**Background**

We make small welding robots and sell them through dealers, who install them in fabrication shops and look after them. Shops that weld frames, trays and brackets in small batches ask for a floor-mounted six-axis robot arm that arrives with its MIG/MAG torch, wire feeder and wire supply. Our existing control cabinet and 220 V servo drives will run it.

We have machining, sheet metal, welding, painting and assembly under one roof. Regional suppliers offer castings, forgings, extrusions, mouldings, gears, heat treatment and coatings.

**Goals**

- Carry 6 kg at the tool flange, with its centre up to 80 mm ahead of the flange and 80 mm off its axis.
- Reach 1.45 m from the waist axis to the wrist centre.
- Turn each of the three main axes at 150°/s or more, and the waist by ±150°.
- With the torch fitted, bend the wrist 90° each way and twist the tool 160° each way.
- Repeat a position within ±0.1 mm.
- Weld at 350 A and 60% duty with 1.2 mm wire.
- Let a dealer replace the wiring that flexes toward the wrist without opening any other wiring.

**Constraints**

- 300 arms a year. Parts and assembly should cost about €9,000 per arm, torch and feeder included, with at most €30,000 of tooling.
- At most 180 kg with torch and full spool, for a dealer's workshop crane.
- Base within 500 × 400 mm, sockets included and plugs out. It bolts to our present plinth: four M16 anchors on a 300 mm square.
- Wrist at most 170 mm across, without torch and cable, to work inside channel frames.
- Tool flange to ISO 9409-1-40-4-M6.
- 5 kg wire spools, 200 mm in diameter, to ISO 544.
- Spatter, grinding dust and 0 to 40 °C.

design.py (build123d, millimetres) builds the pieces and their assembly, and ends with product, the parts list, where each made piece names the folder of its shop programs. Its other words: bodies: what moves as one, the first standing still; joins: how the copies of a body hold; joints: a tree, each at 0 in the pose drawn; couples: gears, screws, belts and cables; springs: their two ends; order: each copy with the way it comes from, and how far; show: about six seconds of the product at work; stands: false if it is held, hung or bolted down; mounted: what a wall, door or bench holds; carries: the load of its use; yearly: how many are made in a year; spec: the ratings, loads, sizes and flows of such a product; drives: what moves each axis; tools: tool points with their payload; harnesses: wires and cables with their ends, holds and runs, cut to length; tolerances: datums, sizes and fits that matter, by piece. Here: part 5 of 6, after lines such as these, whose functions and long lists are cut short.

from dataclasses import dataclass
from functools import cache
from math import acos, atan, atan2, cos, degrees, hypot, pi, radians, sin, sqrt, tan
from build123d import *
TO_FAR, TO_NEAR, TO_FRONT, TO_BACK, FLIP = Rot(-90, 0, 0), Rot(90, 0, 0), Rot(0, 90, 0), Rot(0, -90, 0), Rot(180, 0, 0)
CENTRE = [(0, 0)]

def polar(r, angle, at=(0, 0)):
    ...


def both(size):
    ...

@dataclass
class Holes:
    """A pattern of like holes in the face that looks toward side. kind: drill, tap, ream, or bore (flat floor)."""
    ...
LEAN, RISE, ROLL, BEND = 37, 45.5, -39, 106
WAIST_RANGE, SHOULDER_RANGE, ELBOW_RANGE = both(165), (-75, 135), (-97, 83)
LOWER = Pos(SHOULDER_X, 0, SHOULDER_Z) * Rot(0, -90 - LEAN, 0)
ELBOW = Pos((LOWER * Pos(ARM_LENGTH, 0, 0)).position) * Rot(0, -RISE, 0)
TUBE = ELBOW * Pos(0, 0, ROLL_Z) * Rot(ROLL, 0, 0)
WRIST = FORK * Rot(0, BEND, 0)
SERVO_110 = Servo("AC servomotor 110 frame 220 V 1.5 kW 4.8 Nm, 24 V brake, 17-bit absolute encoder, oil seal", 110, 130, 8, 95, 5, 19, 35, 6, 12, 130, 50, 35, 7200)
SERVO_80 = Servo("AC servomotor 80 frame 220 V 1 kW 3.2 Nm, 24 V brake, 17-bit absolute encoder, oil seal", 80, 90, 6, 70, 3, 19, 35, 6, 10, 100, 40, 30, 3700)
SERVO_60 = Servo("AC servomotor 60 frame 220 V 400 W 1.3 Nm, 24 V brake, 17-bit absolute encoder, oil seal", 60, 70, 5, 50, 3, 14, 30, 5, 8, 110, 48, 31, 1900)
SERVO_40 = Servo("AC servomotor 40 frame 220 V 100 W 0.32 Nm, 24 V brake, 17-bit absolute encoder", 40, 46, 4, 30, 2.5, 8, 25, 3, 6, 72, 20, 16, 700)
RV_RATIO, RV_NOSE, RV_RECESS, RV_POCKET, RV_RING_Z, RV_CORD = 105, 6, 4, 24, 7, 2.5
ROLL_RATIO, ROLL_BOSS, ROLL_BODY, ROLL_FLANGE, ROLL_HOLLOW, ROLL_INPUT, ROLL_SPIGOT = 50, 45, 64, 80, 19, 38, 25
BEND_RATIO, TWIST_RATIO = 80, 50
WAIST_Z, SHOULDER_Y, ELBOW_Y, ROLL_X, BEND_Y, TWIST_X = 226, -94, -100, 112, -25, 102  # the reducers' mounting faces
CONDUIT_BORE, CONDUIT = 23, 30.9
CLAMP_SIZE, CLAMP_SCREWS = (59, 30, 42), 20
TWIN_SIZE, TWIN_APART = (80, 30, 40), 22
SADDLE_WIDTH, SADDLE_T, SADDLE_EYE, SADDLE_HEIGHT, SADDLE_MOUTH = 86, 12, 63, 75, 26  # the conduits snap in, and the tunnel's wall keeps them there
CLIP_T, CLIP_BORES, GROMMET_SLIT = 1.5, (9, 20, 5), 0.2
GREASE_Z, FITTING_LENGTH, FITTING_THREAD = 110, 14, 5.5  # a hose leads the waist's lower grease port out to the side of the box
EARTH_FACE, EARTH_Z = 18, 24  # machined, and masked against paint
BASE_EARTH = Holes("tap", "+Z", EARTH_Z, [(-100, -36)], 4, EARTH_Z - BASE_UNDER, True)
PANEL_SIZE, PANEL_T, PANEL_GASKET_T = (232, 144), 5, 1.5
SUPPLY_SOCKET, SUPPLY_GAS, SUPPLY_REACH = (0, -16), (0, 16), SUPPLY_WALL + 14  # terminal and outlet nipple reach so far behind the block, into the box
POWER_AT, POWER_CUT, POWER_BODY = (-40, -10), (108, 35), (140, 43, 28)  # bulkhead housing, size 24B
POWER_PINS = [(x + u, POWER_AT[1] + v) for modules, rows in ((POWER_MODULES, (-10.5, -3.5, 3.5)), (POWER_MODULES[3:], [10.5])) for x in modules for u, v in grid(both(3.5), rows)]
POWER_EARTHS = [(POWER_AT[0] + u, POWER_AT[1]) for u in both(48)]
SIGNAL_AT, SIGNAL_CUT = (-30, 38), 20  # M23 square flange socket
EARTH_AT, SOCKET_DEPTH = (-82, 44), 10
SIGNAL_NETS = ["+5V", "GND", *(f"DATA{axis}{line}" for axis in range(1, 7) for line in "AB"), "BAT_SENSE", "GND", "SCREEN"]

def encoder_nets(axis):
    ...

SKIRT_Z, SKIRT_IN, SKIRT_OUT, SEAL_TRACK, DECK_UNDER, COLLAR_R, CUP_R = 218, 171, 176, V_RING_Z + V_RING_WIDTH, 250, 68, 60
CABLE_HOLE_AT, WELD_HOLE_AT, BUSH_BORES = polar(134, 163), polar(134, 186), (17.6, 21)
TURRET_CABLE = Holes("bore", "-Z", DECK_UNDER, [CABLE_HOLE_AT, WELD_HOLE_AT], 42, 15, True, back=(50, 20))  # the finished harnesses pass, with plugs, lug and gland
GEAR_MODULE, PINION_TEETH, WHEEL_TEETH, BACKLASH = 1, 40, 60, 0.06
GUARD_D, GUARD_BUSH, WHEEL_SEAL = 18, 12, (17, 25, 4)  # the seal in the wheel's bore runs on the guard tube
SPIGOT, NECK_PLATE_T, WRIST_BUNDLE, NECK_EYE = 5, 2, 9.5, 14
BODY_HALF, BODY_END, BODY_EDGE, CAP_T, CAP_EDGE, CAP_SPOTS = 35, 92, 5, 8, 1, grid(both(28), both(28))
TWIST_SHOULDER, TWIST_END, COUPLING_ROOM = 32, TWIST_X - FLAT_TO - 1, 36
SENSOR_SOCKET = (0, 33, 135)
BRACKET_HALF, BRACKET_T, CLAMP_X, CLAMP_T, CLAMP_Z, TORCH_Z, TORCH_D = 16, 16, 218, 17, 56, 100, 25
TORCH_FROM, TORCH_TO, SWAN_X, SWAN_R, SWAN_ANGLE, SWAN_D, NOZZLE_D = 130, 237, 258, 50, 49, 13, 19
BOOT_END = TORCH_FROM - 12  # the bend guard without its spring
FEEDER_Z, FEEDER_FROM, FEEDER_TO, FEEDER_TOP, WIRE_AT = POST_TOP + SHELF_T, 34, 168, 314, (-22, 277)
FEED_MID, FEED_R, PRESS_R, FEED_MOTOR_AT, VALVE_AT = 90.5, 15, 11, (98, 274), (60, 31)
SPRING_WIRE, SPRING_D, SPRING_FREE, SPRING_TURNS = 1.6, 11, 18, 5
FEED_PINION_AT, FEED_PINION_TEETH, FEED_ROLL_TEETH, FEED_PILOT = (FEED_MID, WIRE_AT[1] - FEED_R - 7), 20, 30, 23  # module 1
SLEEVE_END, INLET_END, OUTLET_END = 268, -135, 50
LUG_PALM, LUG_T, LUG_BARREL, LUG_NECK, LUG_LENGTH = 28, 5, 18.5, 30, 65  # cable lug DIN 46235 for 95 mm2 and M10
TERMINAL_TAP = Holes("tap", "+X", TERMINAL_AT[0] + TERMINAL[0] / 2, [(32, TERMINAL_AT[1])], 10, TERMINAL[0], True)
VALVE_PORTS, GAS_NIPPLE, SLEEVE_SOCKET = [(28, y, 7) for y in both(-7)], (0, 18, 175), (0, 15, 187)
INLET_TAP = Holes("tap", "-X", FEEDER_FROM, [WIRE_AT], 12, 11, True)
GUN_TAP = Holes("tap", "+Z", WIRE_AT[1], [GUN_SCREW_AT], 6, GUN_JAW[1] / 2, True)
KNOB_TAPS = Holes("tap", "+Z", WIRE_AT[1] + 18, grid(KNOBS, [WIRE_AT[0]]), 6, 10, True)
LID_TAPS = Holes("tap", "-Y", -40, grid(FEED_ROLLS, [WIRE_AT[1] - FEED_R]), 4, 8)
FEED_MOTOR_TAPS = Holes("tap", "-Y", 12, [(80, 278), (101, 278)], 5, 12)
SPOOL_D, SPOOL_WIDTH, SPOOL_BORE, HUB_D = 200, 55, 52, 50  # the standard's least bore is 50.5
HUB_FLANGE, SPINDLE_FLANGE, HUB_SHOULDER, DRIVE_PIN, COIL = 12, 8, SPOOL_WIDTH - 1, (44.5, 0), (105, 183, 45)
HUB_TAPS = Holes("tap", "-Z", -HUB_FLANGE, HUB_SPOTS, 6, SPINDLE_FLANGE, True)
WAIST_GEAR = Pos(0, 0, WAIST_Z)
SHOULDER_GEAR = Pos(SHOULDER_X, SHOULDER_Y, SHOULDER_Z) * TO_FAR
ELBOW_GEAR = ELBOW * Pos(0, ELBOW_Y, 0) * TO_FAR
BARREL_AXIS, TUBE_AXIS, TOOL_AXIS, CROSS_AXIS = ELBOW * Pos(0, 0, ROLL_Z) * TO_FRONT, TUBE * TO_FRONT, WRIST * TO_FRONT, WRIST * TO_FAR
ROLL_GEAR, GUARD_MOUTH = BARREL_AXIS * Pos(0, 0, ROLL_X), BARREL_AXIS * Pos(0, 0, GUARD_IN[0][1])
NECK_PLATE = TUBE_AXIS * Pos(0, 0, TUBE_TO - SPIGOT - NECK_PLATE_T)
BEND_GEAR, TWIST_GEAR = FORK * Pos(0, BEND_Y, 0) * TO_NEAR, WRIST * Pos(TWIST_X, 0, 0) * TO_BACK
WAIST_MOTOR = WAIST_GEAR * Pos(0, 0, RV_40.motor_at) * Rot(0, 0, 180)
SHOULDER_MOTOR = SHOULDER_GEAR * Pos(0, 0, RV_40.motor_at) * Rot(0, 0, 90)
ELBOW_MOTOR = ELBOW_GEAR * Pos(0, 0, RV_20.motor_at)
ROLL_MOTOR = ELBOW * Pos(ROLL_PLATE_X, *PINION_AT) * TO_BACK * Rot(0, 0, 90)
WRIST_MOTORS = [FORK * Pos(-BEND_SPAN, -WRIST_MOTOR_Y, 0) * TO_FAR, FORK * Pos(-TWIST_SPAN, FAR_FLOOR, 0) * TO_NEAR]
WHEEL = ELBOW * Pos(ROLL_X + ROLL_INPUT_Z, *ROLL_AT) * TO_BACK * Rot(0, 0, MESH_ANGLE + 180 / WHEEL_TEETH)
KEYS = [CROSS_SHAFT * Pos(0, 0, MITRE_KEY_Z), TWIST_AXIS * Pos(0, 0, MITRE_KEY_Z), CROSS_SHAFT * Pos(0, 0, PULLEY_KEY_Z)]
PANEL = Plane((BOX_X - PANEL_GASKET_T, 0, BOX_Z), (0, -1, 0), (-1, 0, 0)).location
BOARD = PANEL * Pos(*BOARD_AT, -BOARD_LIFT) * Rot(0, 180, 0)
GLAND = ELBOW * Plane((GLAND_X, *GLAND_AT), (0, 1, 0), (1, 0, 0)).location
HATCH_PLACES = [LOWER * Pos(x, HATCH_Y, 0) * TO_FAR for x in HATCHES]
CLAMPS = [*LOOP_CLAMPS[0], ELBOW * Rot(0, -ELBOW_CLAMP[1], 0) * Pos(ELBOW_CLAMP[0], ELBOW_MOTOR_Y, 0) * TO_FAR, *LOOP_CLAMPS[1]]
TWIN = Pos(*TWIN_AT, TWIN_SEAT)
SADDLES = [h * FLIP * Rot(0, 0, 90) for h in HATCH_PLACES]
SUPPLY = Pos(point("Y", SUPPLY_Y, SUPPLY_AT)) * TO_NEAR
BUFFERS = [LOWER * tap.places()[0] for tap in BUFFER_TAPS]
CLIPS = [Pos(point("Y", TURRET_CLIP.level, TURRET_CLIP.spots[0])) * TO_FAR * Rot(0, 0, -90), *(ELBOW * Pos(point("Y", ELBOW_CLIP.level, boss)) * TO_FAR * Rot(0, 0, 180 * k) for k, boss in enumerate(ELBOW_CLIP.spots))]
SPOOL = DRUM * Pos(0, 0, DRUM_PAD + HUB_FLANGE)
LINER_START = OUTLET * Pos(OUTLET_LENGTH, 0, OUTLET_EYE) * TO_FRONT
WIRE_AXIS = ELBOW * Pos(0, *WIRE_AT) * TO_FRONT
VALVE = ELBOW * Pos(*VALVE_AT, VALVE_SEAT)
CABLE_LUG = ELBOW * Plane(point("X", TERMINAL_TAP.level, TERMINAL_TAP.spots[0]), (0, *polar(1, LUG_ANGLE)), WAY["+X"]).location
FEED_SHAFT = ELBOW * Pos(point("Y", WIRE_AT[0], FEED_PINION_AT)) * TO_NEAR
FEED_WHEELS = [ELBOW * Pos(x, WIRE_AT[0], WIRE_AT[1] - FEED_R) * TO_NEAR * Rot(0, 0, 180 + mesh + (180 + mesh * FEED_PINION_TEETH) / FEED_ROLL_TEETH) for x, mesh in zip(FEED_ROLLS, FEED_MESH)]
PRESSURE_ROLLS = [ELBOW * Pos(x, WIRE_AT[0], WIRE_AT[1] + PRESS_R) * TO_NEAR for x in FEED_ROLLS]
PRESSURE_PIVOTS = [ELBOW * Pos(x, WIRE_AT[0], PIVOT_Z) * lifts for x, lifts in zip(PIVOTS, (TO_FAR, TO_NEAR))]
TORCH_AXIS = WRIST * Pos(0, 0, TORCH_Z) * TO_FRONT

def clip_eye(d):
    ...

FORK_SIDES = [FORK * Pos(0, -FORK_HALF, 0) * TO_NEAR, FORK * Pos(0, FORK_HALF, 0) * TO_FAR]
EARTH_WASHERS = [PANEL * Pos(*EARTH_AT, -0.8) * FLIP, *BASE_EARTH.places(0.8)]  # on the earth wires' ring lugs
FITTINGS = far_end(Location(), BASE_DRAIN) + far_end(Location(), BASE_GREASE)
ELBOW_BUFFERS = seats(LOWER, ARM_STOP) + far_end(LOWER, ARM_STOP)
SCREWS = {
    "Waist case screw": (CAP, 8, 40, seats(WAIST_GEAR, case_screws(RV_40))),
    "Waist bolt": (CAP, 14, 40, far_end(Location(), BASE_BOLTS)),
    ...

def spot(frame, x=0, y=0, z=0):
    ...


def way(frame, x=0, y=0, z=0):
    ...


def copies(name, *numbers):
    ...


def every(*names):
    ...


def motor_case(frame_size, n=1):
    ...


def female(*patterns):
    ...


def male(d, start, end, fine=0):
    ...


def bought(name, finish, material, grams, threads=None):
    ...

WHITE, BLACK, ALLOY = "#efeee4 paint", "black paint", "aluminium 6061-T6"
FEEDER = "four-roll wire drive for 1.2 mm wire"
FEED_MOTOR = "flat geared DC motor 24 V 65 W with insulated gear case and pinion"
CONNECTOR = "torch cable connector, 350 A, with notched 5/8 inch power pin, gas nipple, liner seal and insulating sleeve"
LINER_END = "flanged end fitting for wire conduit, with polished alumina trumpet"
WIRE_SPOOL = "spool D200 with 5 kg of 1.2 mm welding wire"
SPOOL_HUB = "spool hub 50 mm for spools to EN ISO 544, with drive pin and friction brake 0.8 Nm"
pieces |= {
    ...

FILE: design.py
    "Feed plate": bought(FEEDER, "aluminium", "aluminium A380", 260, female(INLET_TAP, GUN_TAP, KNOB_TAPS, LID_TAPS, TERMINAL_TAP)),
    "Rear pressure arm": bought(FEEDER, "aluminium", "aluminium A380", 13),
    "Front pressure arm": bought(FEEDER, "aluminium", "aluminium A380", 13),
    "Pressure spring": bought(f"compression spring {SPRING_WIRE}x{SPRING_D}, {SPRING_TURNS} coils, FREE {SPRING_FREE}", "steel", "spring steel", 2.3),
    "Feed roll": bought(FEEDER, "chrome", "steel", 45),
    "Pressure roll": bought(FEEDER, "chrome", "steel", 22),
    "Pressure knob": bought("pressure adjuster M6 of the wire drive", "black plastic", "PA6", 8, male(6, 0, -8)),
    "Feeder lid": bought("guard of the wire drive", "clear", "PC", 35),
    "Feed motor": bought(FEED_MOTOR, BLACK, "steel", 1640, female(FEED_MOTOR_TAPS)),
    "Feed motor shaft": bought(FEED_MOTOR, "steel", "steel", 60),
    "Gas valve": bought("gas solenoid valve 24 V 5 W with a two-hole foot, shut without current", "chrome", "steel", 220),
    "Torch connector": bought(CONNECTOR, "brass", "brass C360", 65),
    "Connector sleeve": bought(CONNECTOR, "#c0202c plastic", "PA6", 110),
    "Liner inlet": bought("wire conduit inlet M12 with bend guard", "black plastic", "PA6", 90, male(12, FEEDER_FROM, FEEDER_FROM + 10)),
    "Liner outlet": bought(LINER_END, "dark grey plastic", "PA6", 25),
    "Wire guide": bought(LINER_END, "white plastic", "ceramic", 15),
    "Spool guard": bought("guard drum for a D200 spool", "#2c2d31 plastic", "PA6-GF30", 285),
    "Spool spindle": bought(SPOOL_HUB, "zinc steel", "steel", 310, female(HUB_TAPS)),
    "Spool hub": bought(SPOOL_HUB, "black plastic", "PA6-GF30", 150, male(25, HUB_SHOULDER, SPOOL_WIDTH + 16)),
    "Spool nut": bought("spool retaining nut M25x1.5", "black plastic", "PA6-GF30", 35, female(Holes("tap", "+Z", 15, CENTRE, 25, 15))),
    "Spool": bought(WIRE_SPOOL, "#2c2d31 plastic", "PS", 250),
    "Wire coil": bought(WIRE_SPOOL, "copper", "steel", 5000),
}

PRESSURE_ARMS = ["Rear pressure arm-1", "Front pressure arm-1"]
WIRE_DRIVE = ["Feed plate-1", *PRESSURE_ARMS, *copies("Pressure roll", 1, 2), *copies("Feed roll", 1, 2)]
TORCH_BODY, TORCH_NECK = ["Torch body-1", "Torch boot-1"], ["Swan neck-1", "Gas nozzle-1", "Contact tip-1"]
bodies = {
    "base": ["Base-1", "Main reducer carrier-1"],
    "turret": ["Turret-1", "Cable bush-1", "Welding cable bush-1", "Small cable clip-1", "Clip screw-1", *copies("Clamp half", 3, 4, 9, 10), *copies("Twin clamp half", 1, 2), *copies("Main reducer case", 1, 2), *copies("Main O ring", 1, 2),
               *motor_case(80), *motor_case(110), *copies("Clamp screw", 3, 4, 9, 10), *copies("Grease plug", 2, 3), "Spool holder-1", "Outlet arm-1", "Liner outlet-1", "Wire guide-1", "Hub plate-1", "Spool guard-1", "Spool spindle-1", "Motor 80 O ring-1", "Motor 110 O ring-1",
               *every("Waist case screw", "Waist motor screw", "Shoulder case screw", "Shoulder motor screw", "Turret twin screw", "Holder screw", "Hub screw", "Outlet screw")],
    "spool": ["Spool hub-1", "Spool-1", "Wire coil-1", "Spool nut-1"],
    "lower arm": ["Lower arm-1", "Main reducer carrier-2", "Elbow reducer carrier-1", *copies("Arm hatch", 1, 2), *copies("Conduit saddle", 1, 2), *copies("Grease plug", 4, 5), *copies("Carrier O ring", 2, 3),
                  *copies("Shoulder buffer", 1, 2), *copies("Elbow stop", 1, 2), *every("Shoulder bolt", "Elbow bolt", "Saddle screw", "Hatch screw")],
    "elbow": ["Elbow housing-1", "Elbow reducer case-1", "Elbow O ring-1", *motor_case(80, 2), *motor_case(60), "Roll reducer case-1", "Roll motor plate-1", "Plate dowel-1", "Plate diamond pin-1", "Guard tube-1", "Guard bush-1",
              *copies("Gland spacer", 1, 2), "Gland plate-1", "Conduit gland-1", "Gland nut-1", "Roll collar-1", "Roll seal-1", "Roll bearing outer-1", *copies("Clamp half", 5, 6), *copies("Clamp screw", 5, 6),
              *copies("Grease plug", 6, 7, 8), "Roll gasket-1", "Motor 60 O ring-1", "Cable lug-1", "Terminal washer-1", "Terminal cover-1", "Terminal cover screw-1",
              "Feeder shelf-1", "Feeder frame-1", "Feed plate-1", *copies("Pressure knob", 1, 2), *copies("Pressure spring", 1, 2), "Feeder lid-1", "Feed motor-1",
              "Gas valve-1", "Torch connector-1", "Connector sleeve-1", "Liner inlet-1", "Large cable clip-1", "Feeder cable clip-1", *copies("Clip screw", 2, 3), "Motor 80 O ring-2",
              *every("Elbow case screw", "Elbow motor screw", "Roll case screw", "Collar screw", "Roll plate screw", "Roll motor screw", "Short roll motor screw", "Gland plate screw", "Shelf screw", "Feeder screw", "Feed motor screw", "Lid screw",
                     "Terminal screw", "Power pin screw", "Valve screw")],
    "forearm": ["Forearm tube-1", "Roll reducer output-1", "Roll bearing inner-1", "Neck plate-1", "Neck grommet-1", "Neck dowel-1", "Wrist fork-1", *copies("Wrist gasket", 1, 2), "Wrist cover-1", "Twist cover-1",
                *motor_case(40), *motor_case(40, 2), *copies("Wrist motor plate", 1, 2), "Bend belt-1", "Twist belt-1", "Bend reducer case-1", "Bend bearing outer-1",
                *copies("Small dowel", 1, 2), *every("Roll output screw", "Neck screw", "Bend case screw", "Wrist motor screw", "Tension screw", "Cover screw")],
    "wrist": ["Wrist body-1", "Bend reducer output-1", "Twist reducer case-1", "Trunnion-1", "Bend bearing inner-1", "Circlip-1", *copies("Cross bearing outer", 1, 2), "Twist bearing outer-1", "Bore circlip-1", "Wrist cap-1",
              "Cross seal-1", *copies("Grease plug", 9, 10), *every("Bend output screw", "Trunnion screw", "Twist case screw", "Cap screw")],
    "tool": ["Tool flange-1", "Twist reducer output-1", "Flange diamond pin-1", "Sensor adapter-1", "Shock sensor-1", "Torch bracket-1", "Torch clamp-1", *TORCH_BODY, *TORCH_NECK, *copies("Small dowel", 3, 4), *copies("Small diamond pin", 1, 2),
             *every("Flange screw", "Adapter screw", "Sensor screw", "Bracket screw", "Torch clamp screw", "Pinch screw")],
    "waist rotor": ["Motor 80 rotor-1", "Main input gear-1", "Long draw screw-1"],
    "shoulder rotor": ["Motor 110 rotor-1", "Main input gear-2", "Long draw screw-2"],
    "elbow rotor": ["Motor 80 rotor-2", "Elbow input gear-1", "Short draw screw-1"],
    "roll input": ["Roll wave generator-1", "Roll wheel-1", "Wheel seal-1", *every("Wheel screw")],
    "roll rotor": ["Motor 60 rotor-1", "Roll pinion-1", "Pinion set screw-1"],
    "bend input": ["Bend wave generator-1", "Pulley-1", "Pulley set screw-3"],
    "bend rotor": ["Motor 40 rotor-1", "Motor pulley-1", "Pulley set screw-1"],
    "twist input": ["Twist wave generator-1", "Twist shaft-1", "Twist bearing inner-1", "Small circlip-1", "Mitre gear-2", "Mitre set screw-2", "Parallel key-2"],
    "cross shaft": ["Cross shaft-1", *copies("Cross bearing inner", 1, 2), "Mitre gear-1", "Mitre set screw-1", "Pulley-2", "Pulley set screw-4", *copies("Parallel key", 1, 3)],
    "twist rotor": ["Motor 40 rotor-2", "Motor pulley-2", "Pulley set screw-2"],
    "wire feed": ["Feed motor shaft-1"],
    "feed roll 1": ["Feed roll-1"],
    "feed roll 2": ["Feed roll-2"],
    **{f"pressure arm {n}": [arm] for n, arm in enumerate(PRESSURE_ARMS, 1)},
    **{f"pressure roll {n}": [f"Pressure roll-{n}"] for n in (1, 2)},
}


def hinge(name, on, moves, frame, limits=None, drawn=0):
    """A hinge about the frame's z."""
    joint = {"name": name, "type": "hinge", "on": on, "moves": moves, "at": spot(frame), "axis": way(frame, z=1)}
    return joint | ({"range": [limit - drawn for limit in limits]} if limits else {})


joints = [
    hinge("waist", "base", "turret", WAIST_GEAR, WAIST_RANGE),
    hinge("shoulder", "turret", "lower arm", SHOULDER_GEAR, SHOULDER_RANGE, -LEAN),
    hinge("elbow", "lower arm", "elbow", ELBOW_GEAR, ELBOW_RANGE, LEAN - RISE),
    hinge("roll", "elbow", "forearm", ROLL_GEAR, both(180), ROLL),
    # These two are the bare arm's ranges. With this torch on, the controller keeps twist within 180 degrees for the cable's sake, and bend within 105 while the torch is on the inside of the fold
    hinge("bend", "forearm", "wrist", CROSS_AXIS, both(130), BEND) | {"after": {"twist": 90}},
    hinge("twist", "wrist", "tool", TOOL_AXIS * Pos(0, 0, TWIST_X), both(360)),
    *(hinge(name, on, name, frame) for name, on, frame in (
        ("waist rotor", "turret", WAIST_MOTOR), ("shoulder rotor", "turret", SHOULDER_MOTOR), ("elbow rotor", "elbow", ELBOW_MOTOR),
        ("roll input", "elbow", ROLL_GEAR), ("roll rotor", "elbow", ROLL_MOTOR * FLIP), ("bend input", "forearm", BEND_GEAR * FLIP), ("bend rotor", "forearm", WRIST_MOTORS[0]),
        ("twist input", "wrist", TOOL_AXIS * Pos(0, 0, TWIST_SHOULDER)), ("cross shaft", "wrist", CROSS_AXIS * Pos(0, 0, BODY_HALF)), ("twist rotor", "forearm", WRIST_MOTORS[1] * FLIP),
        ("wire feed", "elbow", FEED_SHAFT * Pos(0, 0, -30)), ("feed roll 1", "elbow", FEED_WHEELS[0]), ("feed roll 2", "elbow", FEED_WHEELS[1]))),
    hinge("spool", "turret", "spool", SPOOL) | {"holds_by": ["Spool spindle-1", "Spool hub-1"]},  # the welding wire that turns it isn't drawn
    # The wire lifts each pressure roll by 0.3 mm; its arm lifts further, against the spring, to thread a new wire
    *(hinge(f"pressure arm {n}", "elbow", f"pressure arm {n}", pivot, (0, 3.6)) for n, pivot in enumerate(PRESSURE_PIVOTS, 1)),
    *(hinge(f"pressure roll {n}", f"pressure arm {n}", f"pressure roll {n}", roll) for n, roll in enumerate(PRESSURE_ROLLS, 1)),
]
couples = [
    {"follows": "waist rotor", "drive": "waist", "ratio": -RV_RATIO, "between": ["Main input gear-1", "Main reducer carrier-1"], "unit": True},
    {"follows": "shoulder rotor", "drive": "shoulder", "ratio": RV_RATIO, "between": ["Main input gear-2", "Main reducer carrier-2"], "unit": True},
    {"follows": "elbow rotor", "drive": "elbow", "ratio": -RV_RATIO, "between": ["Elbow input gear-1", "Elbow reducer carrier-1"], "unit": True},
    {"follows": "roll input", "drive": "roll", "ratio": -ROLL_RATIO, "between": ["Roll wave generator-1", "Roll reducer output-1"], "unit": True},
    {"follows": "roll rotor", "drive": "roll input", "ratio": -WHEEL_TEETH / PINION_TEETH, "between": ["Roll pinion-1", "Roll wheel-1"]},
    {"follows": "bend input", "drive": "bend", "ratio": -BEND_RATIO, "between": ["Bend wave generator-1", "Bend reducer output-1"], "unit": True},
    {"follows": "bend rotor", "drive": "bend input", "between": ["Motor pulley-1", "Pulley-1"], "belt": "Bend belt-1"},
    {"follows": "twist input", "drive": "twist", "ratio": -TWIST_RATIO, "between": ["Twist wave generator-1", "Twist reducer output-1"], "unit": True},
    {"follows": "cross shaft", "drive": "twist input", "ratio": -1, "between": ["Mitre gear-1", "Mitre gear-2"]},
    {"follows": "twist rotor", "drive": "cross shaft", "between": ["Motor pulley-2", "Pulley-2"], "belt": "Twist belt-1"},
    *({"follows": f"feed roll {n}", "drive": "wire feed", "ratio": -FEED_PINION_TEETH / FEED_ROLL_TEETH, "between": [f"Feed roll-{n}", "Feed motor shaft-1"]} for n in (1, 2)),
    *({"follows": f"pressure roll {n}", "drive": f"feed roll {n}", "between": [f"Pressure roll-{n}", f"Feed roll-{n}"], "friction": True} for n in (1, 2)),
]
# Each rating is the lower of the reducer's and of the motor's through ratio and losses
drives = [{"joint": joint, "by": [f"Motor {size} stator-{n}", f"Motor {size} rotor-{n}"], "rated": rated, "peak": peak, "speed": speed, "brake": True} for joint, size, n, rated, peak, speed in (
    ("waist", 80, 1, 265, 800, 175), ("shoulder", 110, 1, 400, 1000, 175), ("elbow", 80, 2, 167, 412, 185),
    ("roll", 60, 1, 21, 44, 330), ("bend", 40, 1, 15, 29, 360), ("twist", 40, 2, 10, 23, 600))]
drives[-1]["with"] = "bend"
drives.append({"joint": "wire feed", "by": ["Feed motor-1", "Feed motor shaft-1"], "rated": 1.5, "peak": 4, "speed": 1720})  # 18 m of wire a minute


def put(what, frame, travel=60, side=1):
    """A step that brings copies in along the frame's z."""
    return {"put": [what] if isinstance(what, str) else what, "from": way(frame, z=side), "travel": travel}


def drive_in(name, *numbers, past=2):
    _, _, length, places = SCREWS[name]
    return put(copies(name, *numbers), places[numbers[0] - 1 if numbers else 0], length + past)


def bench(name, first, *steps):
    return {"group": name, "steps": [{"put": [first] if isinstance(first, str) else first}, *steps]}


def whole_motor(frame_size, n=1):
    return [*motor_case(frame_size, n), f"Motor {frame_size} rotor-{n}"]


def bearing(name, n=1):
    return [f"{name} bearing inner-{n}", f"{name} bearing outer-{n}"]


def wrist_reducer(axis):
    return [f"{axis} {part}-1" for part in ("reducer case", "reducer output", "wave generator")]


def close_clamp(n):
    return put(f"Clamp half-{2 * n}", CLAMPS[n - 1], 20), drive_in("Clamp screw", 2 * n - 1, 2 * n)


UP = Location()
order = [
    {"put": ["Base-1"]}, put(copies("Clamp half", 1, 7), UP, 240), put("Waist seal-1", UP, 20), put("Waist stop-1", UP),
    *(put(f"Grease fitting-{n}", FITTINGS[n - 1], 20) for n in (1, 2)), put("Welding supply block-1", SUPPLY), drive_in("Supply screw"), put("Carrier O ring-1", UP, 20),
    # Both harnesses come finished from the bench, and start in the open base. Their loops are clamped to the deck, and their tails drawn through, while the turret hangs above
    *close_clamp(1), *close_clamp(4), put("Earth lock washer-2", EARTH_WASHERS[1], 20), drive_in("Base earth screw"),
    bench("turret", "Turret-1",
          bench("waist reducer", ["Main reducer case-1", "Main reducer carrier-1"], put("Main O ring-1", UP, 30)), put("@waist reducer", UP, 100, -1), drive_in("Waist case screw"),
          put(copies("Clamp half", 3, 9), UP, 60, -1), *close_clamp(2), *close_clamp(5)),
    # The base stands on a trestle, so that the waist bolts go in from below
    put("@turret", UP, 80), drive_in("Waist bolt"), drive_in("Grease plug", 1), put(["Cable bush-1", "Welding cable bush-1"], UP),
    bench("shoulder reducer", ["Main reducer case-2", "Main reducer carrier-2"], put("Main O ring-2", SHOULDER_GEAR, 30)),
    put("@shoulder reducer", SHOULDER_GEAR, 120, -1), drive_in("Shoulder case screw"),
    bench("waist motor", whole_motor(80), put("Main input gear-1", WAIST_MOTOR, 40, -1), drive_in("Long draw screw", 1)), put("Motor 80 O ring-1", UP, 200), put("@waist motor", UP, 300), drive_in("Waist motor screw"),
    bench("shoulder motor", whole_motor(110), put("Main input gear-2", SHOULDER_MOTOR, 40, -1), drive_in("Long draw screw", 2)),
    drive_in("Grease plug", 2, 3), put("Motor 110 O ring-1", SHOULDER_MOTOR, 160), put("@shoulder motor", SHOULDER_MOTOR, 120), drive_in("Shoulder motor screw"),
    bench("lower arm", "Lower arm-1",
          *(put(f"Shoulder buffer-{n}", seat, 20) for n, seat in enumerate(BUFFERS, 1)), *(put(f"Elbow stop-{n}", seat, 20) for n, seat in enumerate(ELBOW_BUFFERS, 1)),
          put(copies("Carrier O ring", 2, 3), SHOULDER_GEAR, 40)),
    put("@lower arm", SHOULDER_GEAR, 80, -1), drive_in("Shoulder bolt"), drive_in("Grease plug", 4),

    bench("elbow", "Elbow housing-1",
          bench("elbow reducer", ["Elbow reducer case-1", "Elbow reducer carrier-1"], put("Elbow O ring-1", ELBOW_GEAR, 30)), put("@elbow reducer", ELBOW_GEAR, 60, -1), drive_in("Elbow case screw"),
          bench("forearm tube", "Forearm tube-1",
                bench("collar", "Roll collar-1", put("Roll seal-1", TUBE_AXIS, 50, -1)), put("@collar", TUBE_AXIS, 100, -1), put(bearing("Roll"), TUBE_AXIS, 90, -1),
                put(["Roll reducer case-1", "Roll reducer output-1", "Roll wave generator-1"], TUBE_AXIS, 20, -1), drive_in("Roll output screw")),
          put("@forearm tube", TUBE_AXIS, 120), drive_in("Roll case screw"), drive_in("Collar screw"), put("Roll wheel-1", WHEEL, 160), drive_in("Wheel screw"),
          put("Wheel seal-1", WHEEL, 160), put(["Plate dowel-1", "Plate diamond pin-1"], WHEEL, 100), put("Roll gasket-1", WHEEL, 160),
          bench("roll plate", "Roll motor plate-1", put("Guard tube-1", WHEEL, 100)), put("@roll plate", WHEEL, 240), drive_in("Roll plate screw"), put(copies("Gland spacer", 1, 2), WHEEL, 100),
          bench("roll motor", whole_motor(60), put("Roll pinion-1", ROLL_MOTOR, 40, -1), drive_in("Pinion set screw")), put("Motor 60 O ring-1", ROLL_MOTOR, 100),
          put("@roll motor", ROLL_MOTOR, 100), drive_in("Roll motor screw", past=190), drive_in("Short roll motor screw", past=190),
          drive_in("Grease plug", 6), drive_in("Grease plug", 7, 8),
          bench("elbow motor", whole_motor(80, 2), put("Elbow input gear-1", ELBOW_MOTOR, 40, -1), drive_in("Short draw screw")), put("Motor 80 O ring-2", ELBOW_MOTOR, 100), put("@elbow motor", ELBOW_MOTOR, 180), drive_in("Elbow motor screw")),
    put("@elbow", ELBOW_GEAR, 60), drive_in("Elbow bolt"), drive_in("Grease plug", 5),
    put(["Small cable clip-1", "Large cable clip-1", "Feeder cable clip-1"], ELBOW_GEAR, 130), drive_in("Clip screw", past=120), put("Neck dowel-1", TUBE_AXIS, 20),
    # Both conduits are drawn through the lower arm; then their clamps are closed, and the hatches press their saddles on them
    put("Twin clamp half-1", UP), put("Clamp half-5", ELBOW_GEAR), put("Twin clamp half-2", UP), drive_in("Turret twin screw", past=220), *close_clamp(3),
    *(step for n in (1, 2) for step in (
        bench(f"hatch {n}", f"Arm hatch-{n}", put(f"Conduit saddle-{n}", SADDLES[n - 1]), drive_in("Saddle screw", 2 * n - 1, 2 * n)), put(f"@hatch {n}", HATCH_PLACES[0], 90))),
    drive_in("Hatch screw"),
    # The wrist's harness goes through the guard tube, one motor plug behind the other, and is plugged to the arm's in the hood, which the gland plate then closes
    put("Neck plate-1", TUBE_AXIS, 20), put("Neck grommet-1", TUBE_AXIS, 20), put("Guard bush-1", TUBE_AXIS, 30, -1),
    bench("gland", "Conduit gland-1", put("Gland nut-1", GLAND, 20), put("Gland plate-1", ELBOW, 50)), put("@gland", GLAND, 200, -1), drive_in("Gland plate screw"),
    bench("wrist", "Wrist fork-1", put("Wrist body-1", TOOL_AXIS, 100),
          bench("bend reducer", wrist_reducer("Bend"), put("Pulley-1", BEND_GEAR, 20), drive_in("Pulley set screw", 3)), put("@bend reducer", BEND_GEAR), drive_in("Bend case screw"), drive_in("Bend output screw"),
          bench("twist shaft", "Twist shaft-1", put(bearing("Twist"), TWIST_GEAR, 30), put("Small circlip-1", TWIST_GEAR, 20),
                put("Parallel key-2", KEYS[1] * TO_FRONT, 20), put("Mitre gear-2", TWIST_GEAR, 20), drive_in("Mitre set screw", 2)),
          put("@twist shaft", TOOL_AXIS, 100), put("Bore circlip-1", TOOL_AXIS, 70), put(wrist_reducer("Twist"), TOOL_AXIS), drive_in("Twist case screw"), put("Wrist cap-1", TOOL_AXIS, 20), drive_in("Cap screw"),
          bench("trunnion", "Trunnion-1", put("Cross seal-1", CROSS_AXIS, 20, -1), put(bearing("Cross"), CROSS_AXIS, 20, -1), put(bearing("Cross", 2), CROSS_AXIS, 20), put("Cross shaft-1", CROSS_AXIS, 80),
                put(copies("Parallel key", 1, 3), KEYS[0] * TO_FRONT, 20), put("Mitre gear-1", CROSS_AXIS, 20, -1), drive_in("Mitre set screw", 1), put("Pulley-2", CROSS_AXIS, 20), drive_in("Pulley set screw", 4)),
          put("@trunnion", CROSS_AXIS, 70), drive_in("Trunnion screw"), put(bearing("Bend"), CROSS_AXIS, 40), put("Circlip-1", CROSS_AXIS, 30),
          put("Tool flange-1", TOOL_AXIS, 20), drive_in("Flange screw"), drive_in("Grease plug", 9, 10), put(copies("Small dowel", 1, 2), TUBE_AXIS, 20, -1)),
    put("@wrist", TUBE_AXIS, 30),
    drive_in("Neck screw", 1, 2, 3, past=130), drive_in("Neck screw", 4, 5, 6, past=220),
    put("Feeder shelf-1", ELBOW, 20), drive_in("Shelf screw"),
    bench("feeder", "Feeder frame-1", put(["Feed motor-1", "Feed motor shaft-1"], ELBOW_GEAR), put(WIRE_DRIVE, ELBOW_GEAR, 40, -1), drive_in("Feed motor screw", past=30),
          put(copies("Pressure spring", 1, 2), ELBOW, 40), put(copies("Pressure knob", 1, 2), ELBOW, 40), put("Feeder lid-1", ELBOW_GEAR, 40, -1), drive_in("Lid screw")),
    put("@feeder", ELBOW, 30), drive_in("Feeder screw", past=90), put("Gas valve-1", ELBOW, 20), drive_in("Valve screw", past=50),
    put("Cable lug-1", WIRE_AXIS, 30), put("Terminal washer-1", WIRE_AXIS, 30), drive_in("Terminal screw"), put("Terminal cover-1", WIRE_AXIS, 20), drive_in("Terminal cover screw"),
    put(["Torch connector-1", "Connector sleeve-1"], WIRE_AXIS, 40), drive_in("Power pin screw"), put("Liner inlet-1", WIRE_AXIS, 20, -1),
    bench("spool holder", ["Spool spindle-1", "Spool hub-1"], put("Spool guard-1", SPOOL, 70, -1), put("Outlet arm-1", SPOOL, 120, -1), put("Spool holder-1", SPOOL, 20, -1), put("Hub plate-1", SPOOL, 20, -1),
          drive_in("Hub screw"), put(["Liner outlet-1", "Wire guide-1"], LINER_START, 20), drive_in("Outlet screw")),
    put("@spool holder", SPOOL, 120), drive_in("Holder screw"),
    *(step for n, belt in ((1, "Bend belt-1"), (2, "Twist belt-1")) for step in (
        bench(f"wrist motor {n}", whole_motor(40, n), put(f"Wrist motor plate-{n}", FORK_SIDES[n - 1], 40), drive_in("Wrist motor screw", 2 * n - 1, 2 * n),
              put(f"Motor pulley-{n}", FORK_SIDES[n - 1], 20), drive_in("Pulley set screw", n)),
        put(f"@wrist motor {n}", FORK_SIDES[n - 1], 130), drive_in("Tension screw", 2 * n - 1, 2 * n), put(belt, FORK_SIDES[n - 1], 20))),
    *(step for n, cover in ((1, "Wrist cover-1"), (2, "Twist cover-1")) for step in (
        put(f"Wrist gasket-{n}", FORK_SIDES[n - 1], 20), put(cover, FORK_SIDES[n - 1], 20), drive_in("Cover screw", *range(6 * n - 5, 6 * n + 1)))),
    bench("panel", "Connector panel-1", put("Power socket-1", PANEL, 20), drive_in("Power socket screw"), put("Signal socket-1", PANEL, 20), drive_in("Signal socket screw"),
          put(copies("Board spacer", 1, 2, 3, 4), BOARD, 20), put("Battery board-1", BOARD, 20), drive_in("Board screw"), put("Earth lock washer-1", EARTH_WASHERS[0], 20), drive_in("Earth screw")),
    put("Panel gasket-1", PANEL), put("@panel", PANEL), drive_in("Panel screw"),
    bench("adapter", "Sensor adapter-1", put("Flange diamond pin-1", TOOL_AXIS, 20, -1)), put("@adapter", TOOL_AXIS, 20), drive_in("Adapter screw"), put("Shock sensor-1", TOOL_AXIS, 20), drive_in("Sensor screw"),
    bench("bracket", "Torch bracket-1", put(["Small dowel-3", "Small diamond pin-1"], TOOL_AXIS, 20, -1), put(["Small dowel-4", "Small diamond pin-2"], TOOL_AXIS, 20)), put("@bracket", TOOL_AXIS, 20), drive_in("Bracket screw"),
    put("Torch clamp-1", TOOL_AXIS, 20), drive_in("Torch clamp screw"), put(TORCH_BODY, TOOL_AXIS, 30, -1), drive_in("Pinch screw"), put(TORCH_NECK, TOOL_AXIS, 40),
    put(["Spool-1", "Wire coil-1"], SPOOL, 90), put("Spool nut-1", SPOOL, 30),
]

# ---------------------------------------------------------------- wiring
# The cabinet holds the drivers, their breakers and fuses, the contactors and the stop button, and is left out. Its rails come in at the base:
#   motors    six servo drivers, 3 x 220 V: waist and elbow 4.6 A (14 A peak), shoulder 7 A (21), roll 2.8 A (8.4), bend and twist 1 A (3); power socket 1 to 36, on 40 A contacts for the first three and 16 A for the rest
#   brakes    six relay outputs, 24 V, 0.3 to 0.8 A, on the same plugs; the stop button drops drivers and relays, and the brakes close
#   wrist     motors, brakes and encoders of bend and twist go on from two plug pairs in the elbow's hood, 600 V 5 A
#   feeder    DC driver 24 V 3.5 A, socket 37 and 38; gas valve output 24 V 0.2 A, 39 and 40; the shock sensor breaks the stop circuit, 41 and 42
#   encoders  5 V 0.6 A and an RS-485 pair each, by signal socket and battery board, which adds 3.6 V for the turn counters, and takes all screens to the panel through its spacers
#   welding   350 A at 60% duty from the welder to the block on the base, by a 95 mm2 cable to the drive plate, and by the clamped power pin and the torch cable to the tip; the work carries the return
#   gas       from that block's outlet nipple to the valve on the feeder, on to the torch connector, and round the liner to the nozzle
#   earth     from the power socket to a screw each on base and panel, and to each motor, which earths the link that carries it

# Place, size, copy, AWG, amps, and the way that the cables leave its angled plugs
MOTORS = [(WAIST_MOTOR, SERVO_80, 1, 18, 4.6, (0, -1, 0)), (SHOULDER_MOTOR, SERVO_110, 1, 16, 7, (0, 1, 0)), (ELBOW_MOTOR, SERVO_80, 2, 18, 4.6, (0, -1, 0)),
          (ROLL_MOTOR, SERVO_60, 1, 20, 2.8, (0, 0, -1)), (WRIST_MOTORS[0], SERVO_40, 1, 22, 1, None), (WRIST_MOTORS[1], SERVO_40, 2, 22, 1, None)]
ENCODER_COLOURS = "red", "black", "blue", "violet", "orange", "brown", "clear"  # the last is the screen's drain wire, in a sleeve
WELDING_AMPS = round(350 * sqrt(0.6))  # without end
SHOCK_WIRES = [("SHOCK1", "AWG26 grey PTFE", 0.02), ("SHOCK2", "AWG26 pink PTFE", 0.02)]
TORCH_ROPES = 10
TORCH_COPPER = TORCH_ROPES * [("WELD", "6 mm2 black PTFE flex", round(WELDING_AMPS / TORCH_ROPES))]


def end(on, by, frame, where, out, **more):
    return {"on": on, "by": by, "at": spot(frame, *where), "out": way(frame, *out)} | more


def hold(frame, where, along, **how):
    return how | {"at": spot(frame, *where), "along": way(frame, *along)}


def run(cover, *via):
    return {"via": list(via)} | ({"cover": cover} if cover else {})


def led(frame, *points):
    return [spot(frame, *p) for p in points]


INTO_BASE, SOCKET_BACK = (0, 0, -1), PANEL_T - SOCKET_DEPTH
PAIR_X, PAIRS = 58, {"wrist power": ("Micro-Fit 2x6", 184), "wrist encoders": ("Micro-Fit 2x7", 173)}  # the plug pairs in the hood, where the wrist's harness parts from the arm's
ends = {
    "power": end("Power socket-1", "solder", PANEL, (*POWER_AT, SOCKET_BACK), INTO_BASE,
                 pins={str(n): spot(PANEL, *pin, SOCKET_BACK) for n, pin in enumerate(POWER_PINS + POWER_EARTHS, 1)}),
    "earth": end("Earth screw-1", "ring M4", PANEL, (*EARTH_AT, 0), (0, -1, 0), row=way(PANEL, *INTO_BASE)),
    "base earth": end("Base earth screw-1", "ring M4", UP, (*BASE_EARTH.spots[0], EARTH_Z), (-1, 0, 0), row=[0, 0, 1]),
    "axes 1-3": {"board": "Battery board-1", "ref": "J2"},
    "axes 4-6": {"board": "Battery board-1", "ref": "J3"},
    "feed motor": end("Feed motor-1", "Superseal 2", ELBOW, (FEED_MOTOR_AT[0], 92, FEED_MOTOR_AT[1] - 12), (0, 1, 0)),
    "valve": end("Gas valve-1", "M8 3", VALVE, (0, 24, 28), (0, 1, 0)),
    "shock": end("Connector sleeve-1", "M5 3", WIRE_AXIS, SLEEVE_SOCKET, (0, 1, 0)),
    **{name: {"body": "elbow", "by": plug, "at": spot(ELBOW, PAIR_X, 0, z), "out": way(ELBOW, y=1), "row": way(ELBOW, 1), "mates": f"Wrist.{name}", "after": "Guard bush-1"} for name, (plug, z) in PAIRS.items()},
}
wrist_ends = {name: ends[name] | {"out": way(ELBOW, y=-1), "mates": f"Arm.{name}"} for name in PAIRS}
wires = [["PE", "power.43", "earth.1", "2.5 mm2 green-yellow"], ["PE", "power.44", "base earth.1", "2.5 mm2 green-yellow"],
         ["FEED+", "power.37", "feed motor.1", "AWG18 red PTFE", 3.5], ["FEED-", "power.38", "feed motor.2", "AWG18 black PTFE", 3.5],
         ["GAS+", "power.39", "valve.1", "AWG24 red PTFE", 0.2], ["GAS-", "power.40", "valve.2", "AWG24 black PTFE", 0.2],
         *([net, f"power.{40 + pin}", f"shock.{pin}", *wire] for pin, (net, *wire) in enumerate(SHOCK_WIRES, 1))]


def motor_wires(axis, start, before, finish, after=0):
    """before, after: how many axes come ahead of this one in the plug at each end."""
    _, motor, _, gauge, amps, _ = MOTORS[axis - 1]
    brake = round(motor.square / 140, 1)
    leads = [(f"U{axis}", gauge, "red", amps), (f"V{axis}", gauge, "white", amps), (f"W{axis}", gauge, "black", amps), ("PE", gauge, "green-yellow", 0),
             (f"BRAKE{axis}+", 24, "brown", brake), (f"BRAKE{axis}-", 24, "blue", brake)]
    return [[net, f"{start}.{len(leads) * before + pin}", f"{finish}.{len(leads) * after + pin}", f"AWG{size} {colour} PTFE 600 V", load] for pin, (net, size, colour, load) in enumerate(leads, 1)]


def encoder_cable(axis, start, before, finish, after=0):
    cores = list(zip(encoder_nets(axis), ENCODER_COLOURS))
    return {"kind": "7x0.14 screened twisted pair robot cable, three pairs and a drain wire", "d": 4.4, "from": start, "to": finish,
            "cores": [[net, str(len(cores) * before + pin), str(len(cores) * after + pin), colour, 0.1 if pin < 3 else 0.01] for pin, (net, colour) in enumerate(cores, 1)]}


arm_cables, wrist_wires, wrist_cables = [], [], []
for axis, (frame, motor, n, _, _, leaves) in enumerate(MOTORS, 1):
    stator, _, encoder = motor_case(motor.square, n)
    power_at, encoder_at = motor.sockets()
    power_end, encoder_end, slot = f"motor {axis}", f"encoder {axis}", 0
    if not motor.small:
        ends[power_end] = end(stator, "M17 6", frame, power_at, (1, 0, 0), exit=way(frame, *leaves))
        ends[encoder_end] = end(encoder, "M12 8", frame, encoder_at, (1, 0, 0), exit=way(frame, *leaves))
    else:
        wrist_ends[power_end] = end(stator, "Micro-Fit 2x3", frame, power_at, (-1, 0, 0), row=way(frame, z=1), keyed="a sleeve with the axis number")
        wrist_ends[encoder_end] = end(stator, "JST PHD 8", frame, encoder_at, (-1, 0, 0), row=way(frame, z=1), keyed="a sleeve with the axis number")
        (power_end, encoder_end), slot = PAIRS, n - 1
        wrist_wires += motor_wires(axis, power_end, slot, f"motor {axis}")
        wrist_cables.append(encoder_cable(axis, encoder_end, slot, f"encoder {axis}"))
    wires += motor_wires(axis, "power", axis - 1, power_end, slot)
    arm_cables.append(encoder_cable(axis, "axes 1-3" if axis < 4 else "axes 4-6", (axis - 1) % 3, encoder_end, slot))

THROUGH, CLAMP_BORE, HOSE, THIN_HOSE = (0, 1, 0), (0, 0, CLAMP_SIZE[2] / 2), f"conduit {CONDUIT_BORE}", "conduit 7"
BUSH_LIP = DECK_UNDER + TURRET_CABLE.depth - 4


def twin_holds(x):
    """One conduit's place in the turret's twin clamp and in the two saddles."""
    return {"turret": hold(TWIN, (x, 0, TWIN_SIZE[2] / 2), THROUGH, by="Twin clamp half-2", after="Turret twin screw-1")} | {
        place: hold(SADDLES[n - 1], (x, 0, SADDLE_EYE), THROUGH, by=f"Conduit saddle-{n}", after=f"@hatch {n}") for n, place in enumerate(("arm foot", "arm head"), 1)}


def clamp_hold(n):
    return hold(CLAMPS[n - 1], CLAMP_BORE, THROUGH, by=f"Clamp half-{2 * n}", after=f"Clamp screw-{2 * n}")


def waist_loop(side):
    """Out along the base's floor and back under the deck. As the waist turns, one loop rolls into the room that the other leaves."""
    return run(HOSE, "base", 715, *([round(v) for v in (*polar(r, side * angle), z)] for r, angle, z in WAIST_LOOP), "deck")


holds = twin_holds(TWIN_APART) | {
    "base fork": hold(UP, (-120, 36, 46), (0.35, 0.93, 0)),
    "base": clamp_hold(1),
    "deck": clamp_hold(2),
    "grommet": hold(UP, (*CABLE_HOLE_AT, BUSH_LIP), (0, 0, 1), by="Cable bush-1", after="Cable bush-1"),
    "motor fork": hold(UP, (-108, 56, 348), (0.65, 0.25, 0.7)),
    "turret clip": hold(CLIPS[0], clip_eye(CLIP_BORES[0]), THROUGH, by="Small cable clip-1"),
    "gland": hold(GLAND, (0, 0, -15), (0, 0, 1), by="Conduit gland-1"),
    "gland fork": hold(GLAND, (0, 0, 9), (0, 0, 1)),
    "pair fork": hold(ELBOW, (60, 46, 156), (0, 0, 1)),
    "hood fork": hold(ELBOW, (58, 72, 126), (0, 1, -0.3)),
    "feeder clip": hold(CLIPS[2], clip_eye(CLIP_BORES[2]), THROUGH, by="Feeder cable clip-1"),
}
WAIST_LOOP = [(126, 95, 40), (132, 55, 42), (134, 25, 72), (134, 14, 131), (134, 25, 192), (134, 55, 222), (132, 95, 226)]  # radius, angle, height
runs = [
    # The panel's leads lie in a loop, so that it can be drawn out and turned to change the cells
    run("ties", "power", 235, [-188, 35, 42], [-180, -22, 36], [-140, -25, 40], "base fork"), run("", "earth", 90, "power"), run("", "base earth", 95, [-134, -20, 27], "base fork"),
    run("", "axes 1-3", 245, [-172, -55, 108], [-145, -85, 100], [-118, -50, 75], "base fork"), run("", "axes 4-6", 230, [-178, -55, 45], [-152, -88, 42], [-125, -55, 42], "base fork"),
    run("braid", "base fork", 56, "base"), waist_loop(1), run("sleeve", "deck", 78, "grommet", 165, [-118, 10, 302], [-104, -35, 302], "turret"),
    # Outside the castings, the motors' wires run in closed, spatter-proof sleeve as far as the forks, and from there in conduit
    run("sleeve", "grommet", 100, "motor fork", 140, [-66, 66, 362], [-34, 92, 356], "turret clip"),
    run(THIN_HOSE, "motor fork", 108, "motor 1"), run("", "motor fork", 195, "encoder 1"), run(THIN_HOSE, "turret clip", 150, "motor 2"), run("", "turret clip", 178, "encoder 2"),
    run(HOSE, "turret",
        568, [-70, -170, 300], [0, -200, 312], [70, -185, 345], [108, -158, 388], [118, -140, 424], [105, -134, 463], "arm foot", 173, "arm head",
        600, *led(LOWER, (480, -134, 23), (520, -140, 26), (561, -156, 40), (582, -160, 72)),
        *led(ELBOW, (-99, -145, 62), (-120, -120, 81), (-113, -95, 105), (-88, -65, 124), (-55, -25, 135)), "gland"),
    run("braid", "gland", 24, "gland fork"),
    run("braid", "gland fork", 57, "pair fork"), run("", "pair fork", 55, "wrist power"), run("", "pair fork", 43, "wrist encoders"),
    run("sleeve", "gland fork", 80, "hood fork"), run("sleeve", "hood fork", 85, "feeder clip"),
    run(THIN_HOSE, "hood fork", 128, "motor 3"), run("", "hood fork", 150, "encoder 3"), run(THIN_HOSE, "hood fork", 90, "motor 4"), run("", "hood fork", 185, "encoder 4"),
    run("sleeve", "feeder clip", 175, "feed motor"), run("sleeve", "feeder clip", 260, "valve"), run("sleeve", "feeder clip", 238, *led(ELBOW, (125, 92, 225), (172, 80, 270)), "shock"),
]

# The stretch that the roll twists is a harness of its own, and is changed without opening any other
wrist_harness = {
    "name": "Wrist", "after": "Neck plate-1", "ends": wrist_ends, "wires": wrist_wires, "cables": wrist_cables,
    "holds": {"pair fork": hold(ELBOW, (52, -46, 154), (-0.2, 0, -1)),
              "guard": hold(GUARD_MOUTH, (0, 0, GUARD_BUSH / 2), (0, 0, 1), by="Guard bush-1", after="Guard bush-1"),
              "neck": hold(NECK_PLATE, (0, 0, NECK_PLATE_T / 2), (0, 0, 1), by="Neck grommet-1", after="@wrist")},
    "runs": [
        run("", "wrist power", 55, "pair fork"), run("", "wrist encoders", 45, "pair fork"),
        run("braid", "pair fork", 86, *led(ELBOW, (48, -26, 124)), "guard", 462, *led(TUBE, (160, 0, 0)), "neck"),
        # Its tails reach out of the fork's sides, where they are plugged; their slack lies in the neck
        *(run("", "neck", length, plug) for plug, length in (("motor 5", 185), ("encoder 5", 190), ("motor 6", 140), ("encoder 6", 145)))],
}

# The welding cable and the gas have the second conduit to themselves, away from the encoders' lines. The conduits have no tie between them below the elbow
GAS_HOSE = {"kind": "black PTFE gas hose", "d": 5}
welding = {
    "name": "Welding supply", "after": "Carrier O ring-1",
    "ends": {"lug": end("Terminal screw-1", "ring M10", CABLE_LUG, (LUG_LENGTH, 0, LUG_BARREL / 2), (1, 0, 0), drawn="Cable lug-1", row=way(ELBOW, 1), amps=400, after="Terminal screw-1"),
             "supply": end("Welding supply block-1", "screw", SUPPLY, (*SUPPLY_SOCKET, -SUPPLY_REACH), INTO_BASE, mm2=95, amps=400),
             "gas supply": end("Welding supply block-1", "fitting", SUPPLY, (*SUPPLY_GAS, -SUPPLY_REACH), INTO_BASE),
             "valve inlet": end("Gas valve-1", "fitting", VALVE, VALVE_PORTS[0], (1, 0, 0))},
    "holds": twin_holds(-TWIN_APART) | {
        "base": clamp_hold(4),
        "deck": clamp_hold(5),
        "elbow": clamp_hold(3),
        "barrel clip": hold(CLIPS[1], clip_eye(CLIP_BORES[1]), THROUGH, by="Large cable clip-1")},
    "runs": [
        run("", "supply", 155, [-180, -55, 60], [-145, -42, 55], "base"), run("", "gas supply", 165, [-180, -58, 88], [-145, -48, 72], "base"),
        waist_loop(-1), run("sleeve", "deck", 220, [-122, -45, 220], [*WELD_HOLE_AT, BUSH_LIP], [-141, -48, 302], "turret"),
        run(HOSE, "turret",
            668, [-105, -190, 292], [-10, -222, 292], [80, -195, 325], [138, -158, 385], [152, -138, 435], [140, -134, 483], "arm foot", 173, "arm head",
            670, *led(LOWER, (472, -134, -10), (505, -160, 10), (528, -178, 46), (538, -180, 84)),
            *led(ELBOW, (-108, -160, 8), (-130, -112, -4), (-134, -58, -20), (-116, -10, -38), (-75, 6, -55)), "elbow"),
        run("sleeve", "elbow", 365, *led(ELBOW, (30, 20, -88), (100, 65, -65), (135, 88, 15)), "barrel clip"),
        run("", "barrel clip", 82, "lug"), run("", "barrel clip", 330, *led(ELBOW, (196, 72, 190), (200, 48, 265), (170, 40, 305), (130, 38, 320)), "valve inlet")],
    "wires": [["WELD", "supply.1", "lug.1", "95 mm2 black silicone flex", WELDING_AMPS]],
    "cables": [GAS_HOSE | {"from": "gas supply", "to": "valve inlet"}],
}


def hose(name, kind, start, finish, *via, **more):
    return {"name": name, "ends": {"start": start, "finish": finish}, "runs": [run("", "start", *via, "finish")], "cables": [kind | {"from": "start", "to": "finish"}]} | more

harnesses = [
    {"name": "Arm", "after": "Carrier O ring-1", "ends": ends, "holds": holds, "runs": runs, "wires": wires, "cables": arm_cables},
    wrist_harness,
    welding,
    hose("Torch gas", GAS_HOSE, end("Gas valve-1", "fitting", VALVE, VALVE_PORTS[1], (1, 0, 0)), end("Torch connector-1", "fitting", WIRE_AXIS, GAS_NIPPLE, (0, 1, 0)),
         135, *led(ELBOW, (130, 26, 312), (164, 28, 284))),
    # The liner guides the welding wire from the spool to the feeder, and reaches with the arm right out
    hose("Wire liner", {"kind": "black wire liner hose", "d": 15}, end("Liner outlet-1", "fitting", LINER_START, (0, 0, OUTLET_END), (0, 0, 1)), end("Liner inlet-1", "fitting", WIRE_AXIS, (0, 0, INLET_END), (0, 0, -1)),
         2000, [-430, 140, 460], [-520, 170, 340], [-600, 220, 170], [-770, 220, 60], [-930, 90, 150], [-870, 0, 350], [-725, -15, 598], [-535, -20, 895]),
    hose("Grease line", {"kind": "PA grease hose", "d": 6}, *(end(f"Grease fitting-{n}", "fitting", FITTINGS[n - 1], (0, 0, FITTING_LENGTH), (0, 0, 1)) for n in (1, 2)),
         262, [-20, 0, 130], [-72, 0, GREASE_Z], [-128, 25, GREASE_Z], after="Grease fitting-2"),
    {"name": "Signal leads", "after": "Board screw-1",
     "ends": {"socket": end("Signal socket-1", "lead", PANEL, (*SIGNAL_AT, SOCKET_BACK), INTO_BASE), "board": {"board": "Battery board-1", "ref": "J1"}},
     "runs": [run("twisted", "socket", 110, "board")],
     "wires": [[net, f"socket.{pin}", f"board.{pin}", "AWG24 " + ENCODER_COLOURS[-1 if net == "SCREEN" else pin - 1 if pin < 3 else 3 - pin % 2] + " PTFE", 0.6 if pin < 3 else 0.01] for pin, net in enumerate(SIGNAL_NETS, 1)]},
    {"name": "Torch cable",
     "ends": {"feeder": end("Connector sleeve-1", "mould", WIRE_AXIS, (0, 0, SLEEVE_END), (0, 0, 1)), "torch": end("Torch boot-1", "mould", TORCH_AXIS, (0, 0, BOOT_END), (0, 0, -1))},
     "runs": [run("sleeve", "feeder", 1085, *led(ELBOW, (333, 5, 242), (393, 50, 153), (416, 85, 44), (474, 100, -54), (591, 110, -99), (661, 112, -84), (733, 110, -55)),
                  *led(WRIST, (82, 100, 16), (59, 70, 66), (78, 25, 90)), "torch")],
     "wires": [[net, f"feeder.{pin}", f"torch.{pin}", *wire] for pin, (net, *wire) in enumerate(SHOCK_WIRES + TORCH_COPPER, 1)],
     "cables": [{"kind": "PTFE hose for welding wire and gas", "d": 6, "from": "feeder", "to": "torch"}]},
    {"name": "Sensor lead",
     "ends": {"torch": end("Torch body-1", "lead", TORCH_AXIS, (0, TORCH_D / 2, TORCH_FROM + 8), (0, 1, 0)), "sensor": end("Shock sensor-1", "M5 3", TOOL_AXIS, SENSOR_SOCKET, (0, 1, 0), exit=way(WRIST, z=1))},
     "runs": [run("sleeve", "torch", 120, "sensor")],
     "wires": [[net, f"torch.{pin}", f"sensor.{pin}", *wire] for pin, (net, *wire) in enumerate(SHOCK_WIRES, 1)]},
]

# A fillet weld along two sides of a tray: the six axes, seconds, and whether the arc burns
WELD_CYCLE = [
    (-16, 27, 56, 56, -124, 15, 1.2, False),  # over the start of the seam
    (-13, 37, 54, 57, -133, 16, 0.4, False),
    (-5, 35, 59, 56, -138, 13, 0.5, True),
    (3, 35, 60.5, 53, -143, 10, 0.5, True),
    (11, 37, 60, 51, -147, 6, 0.5, True),
    (18.5, 39, 56, 52, -142, 16, 0.5, True),  # into the corner
    (18, 19.5, 61, 60, -103, 22, 0.7, True),
    (14, 10, 60, 58, -92, 21, 0.3, False),
    (60, 5, 55, 39, -60, -80, 0.9, False),  # to the nozzle cleaner
    (0, 0, 0, 0, 0, 0, 1, False),
]
WIRE_SPEED = 80  # mm a second
show, wire_fed = [], 0
for *pose, seconds, welds in WELD_CYCLE:
    wire_fed += WIRE_SPEED * seconds * welds
    feed = {"wire feed": round(degrees(wire_fed / FEED_R) * FEED_ROLL_TEETH / FEED_PINION_TEETH), "spool": -round(degrees(2 * wire_fed / COIL[1]))}
    show.append({"move": {drive["joint"]: angle for drive, angle in zip(drives, pose)} | feed, "seconds": seconds, "steady": welds})
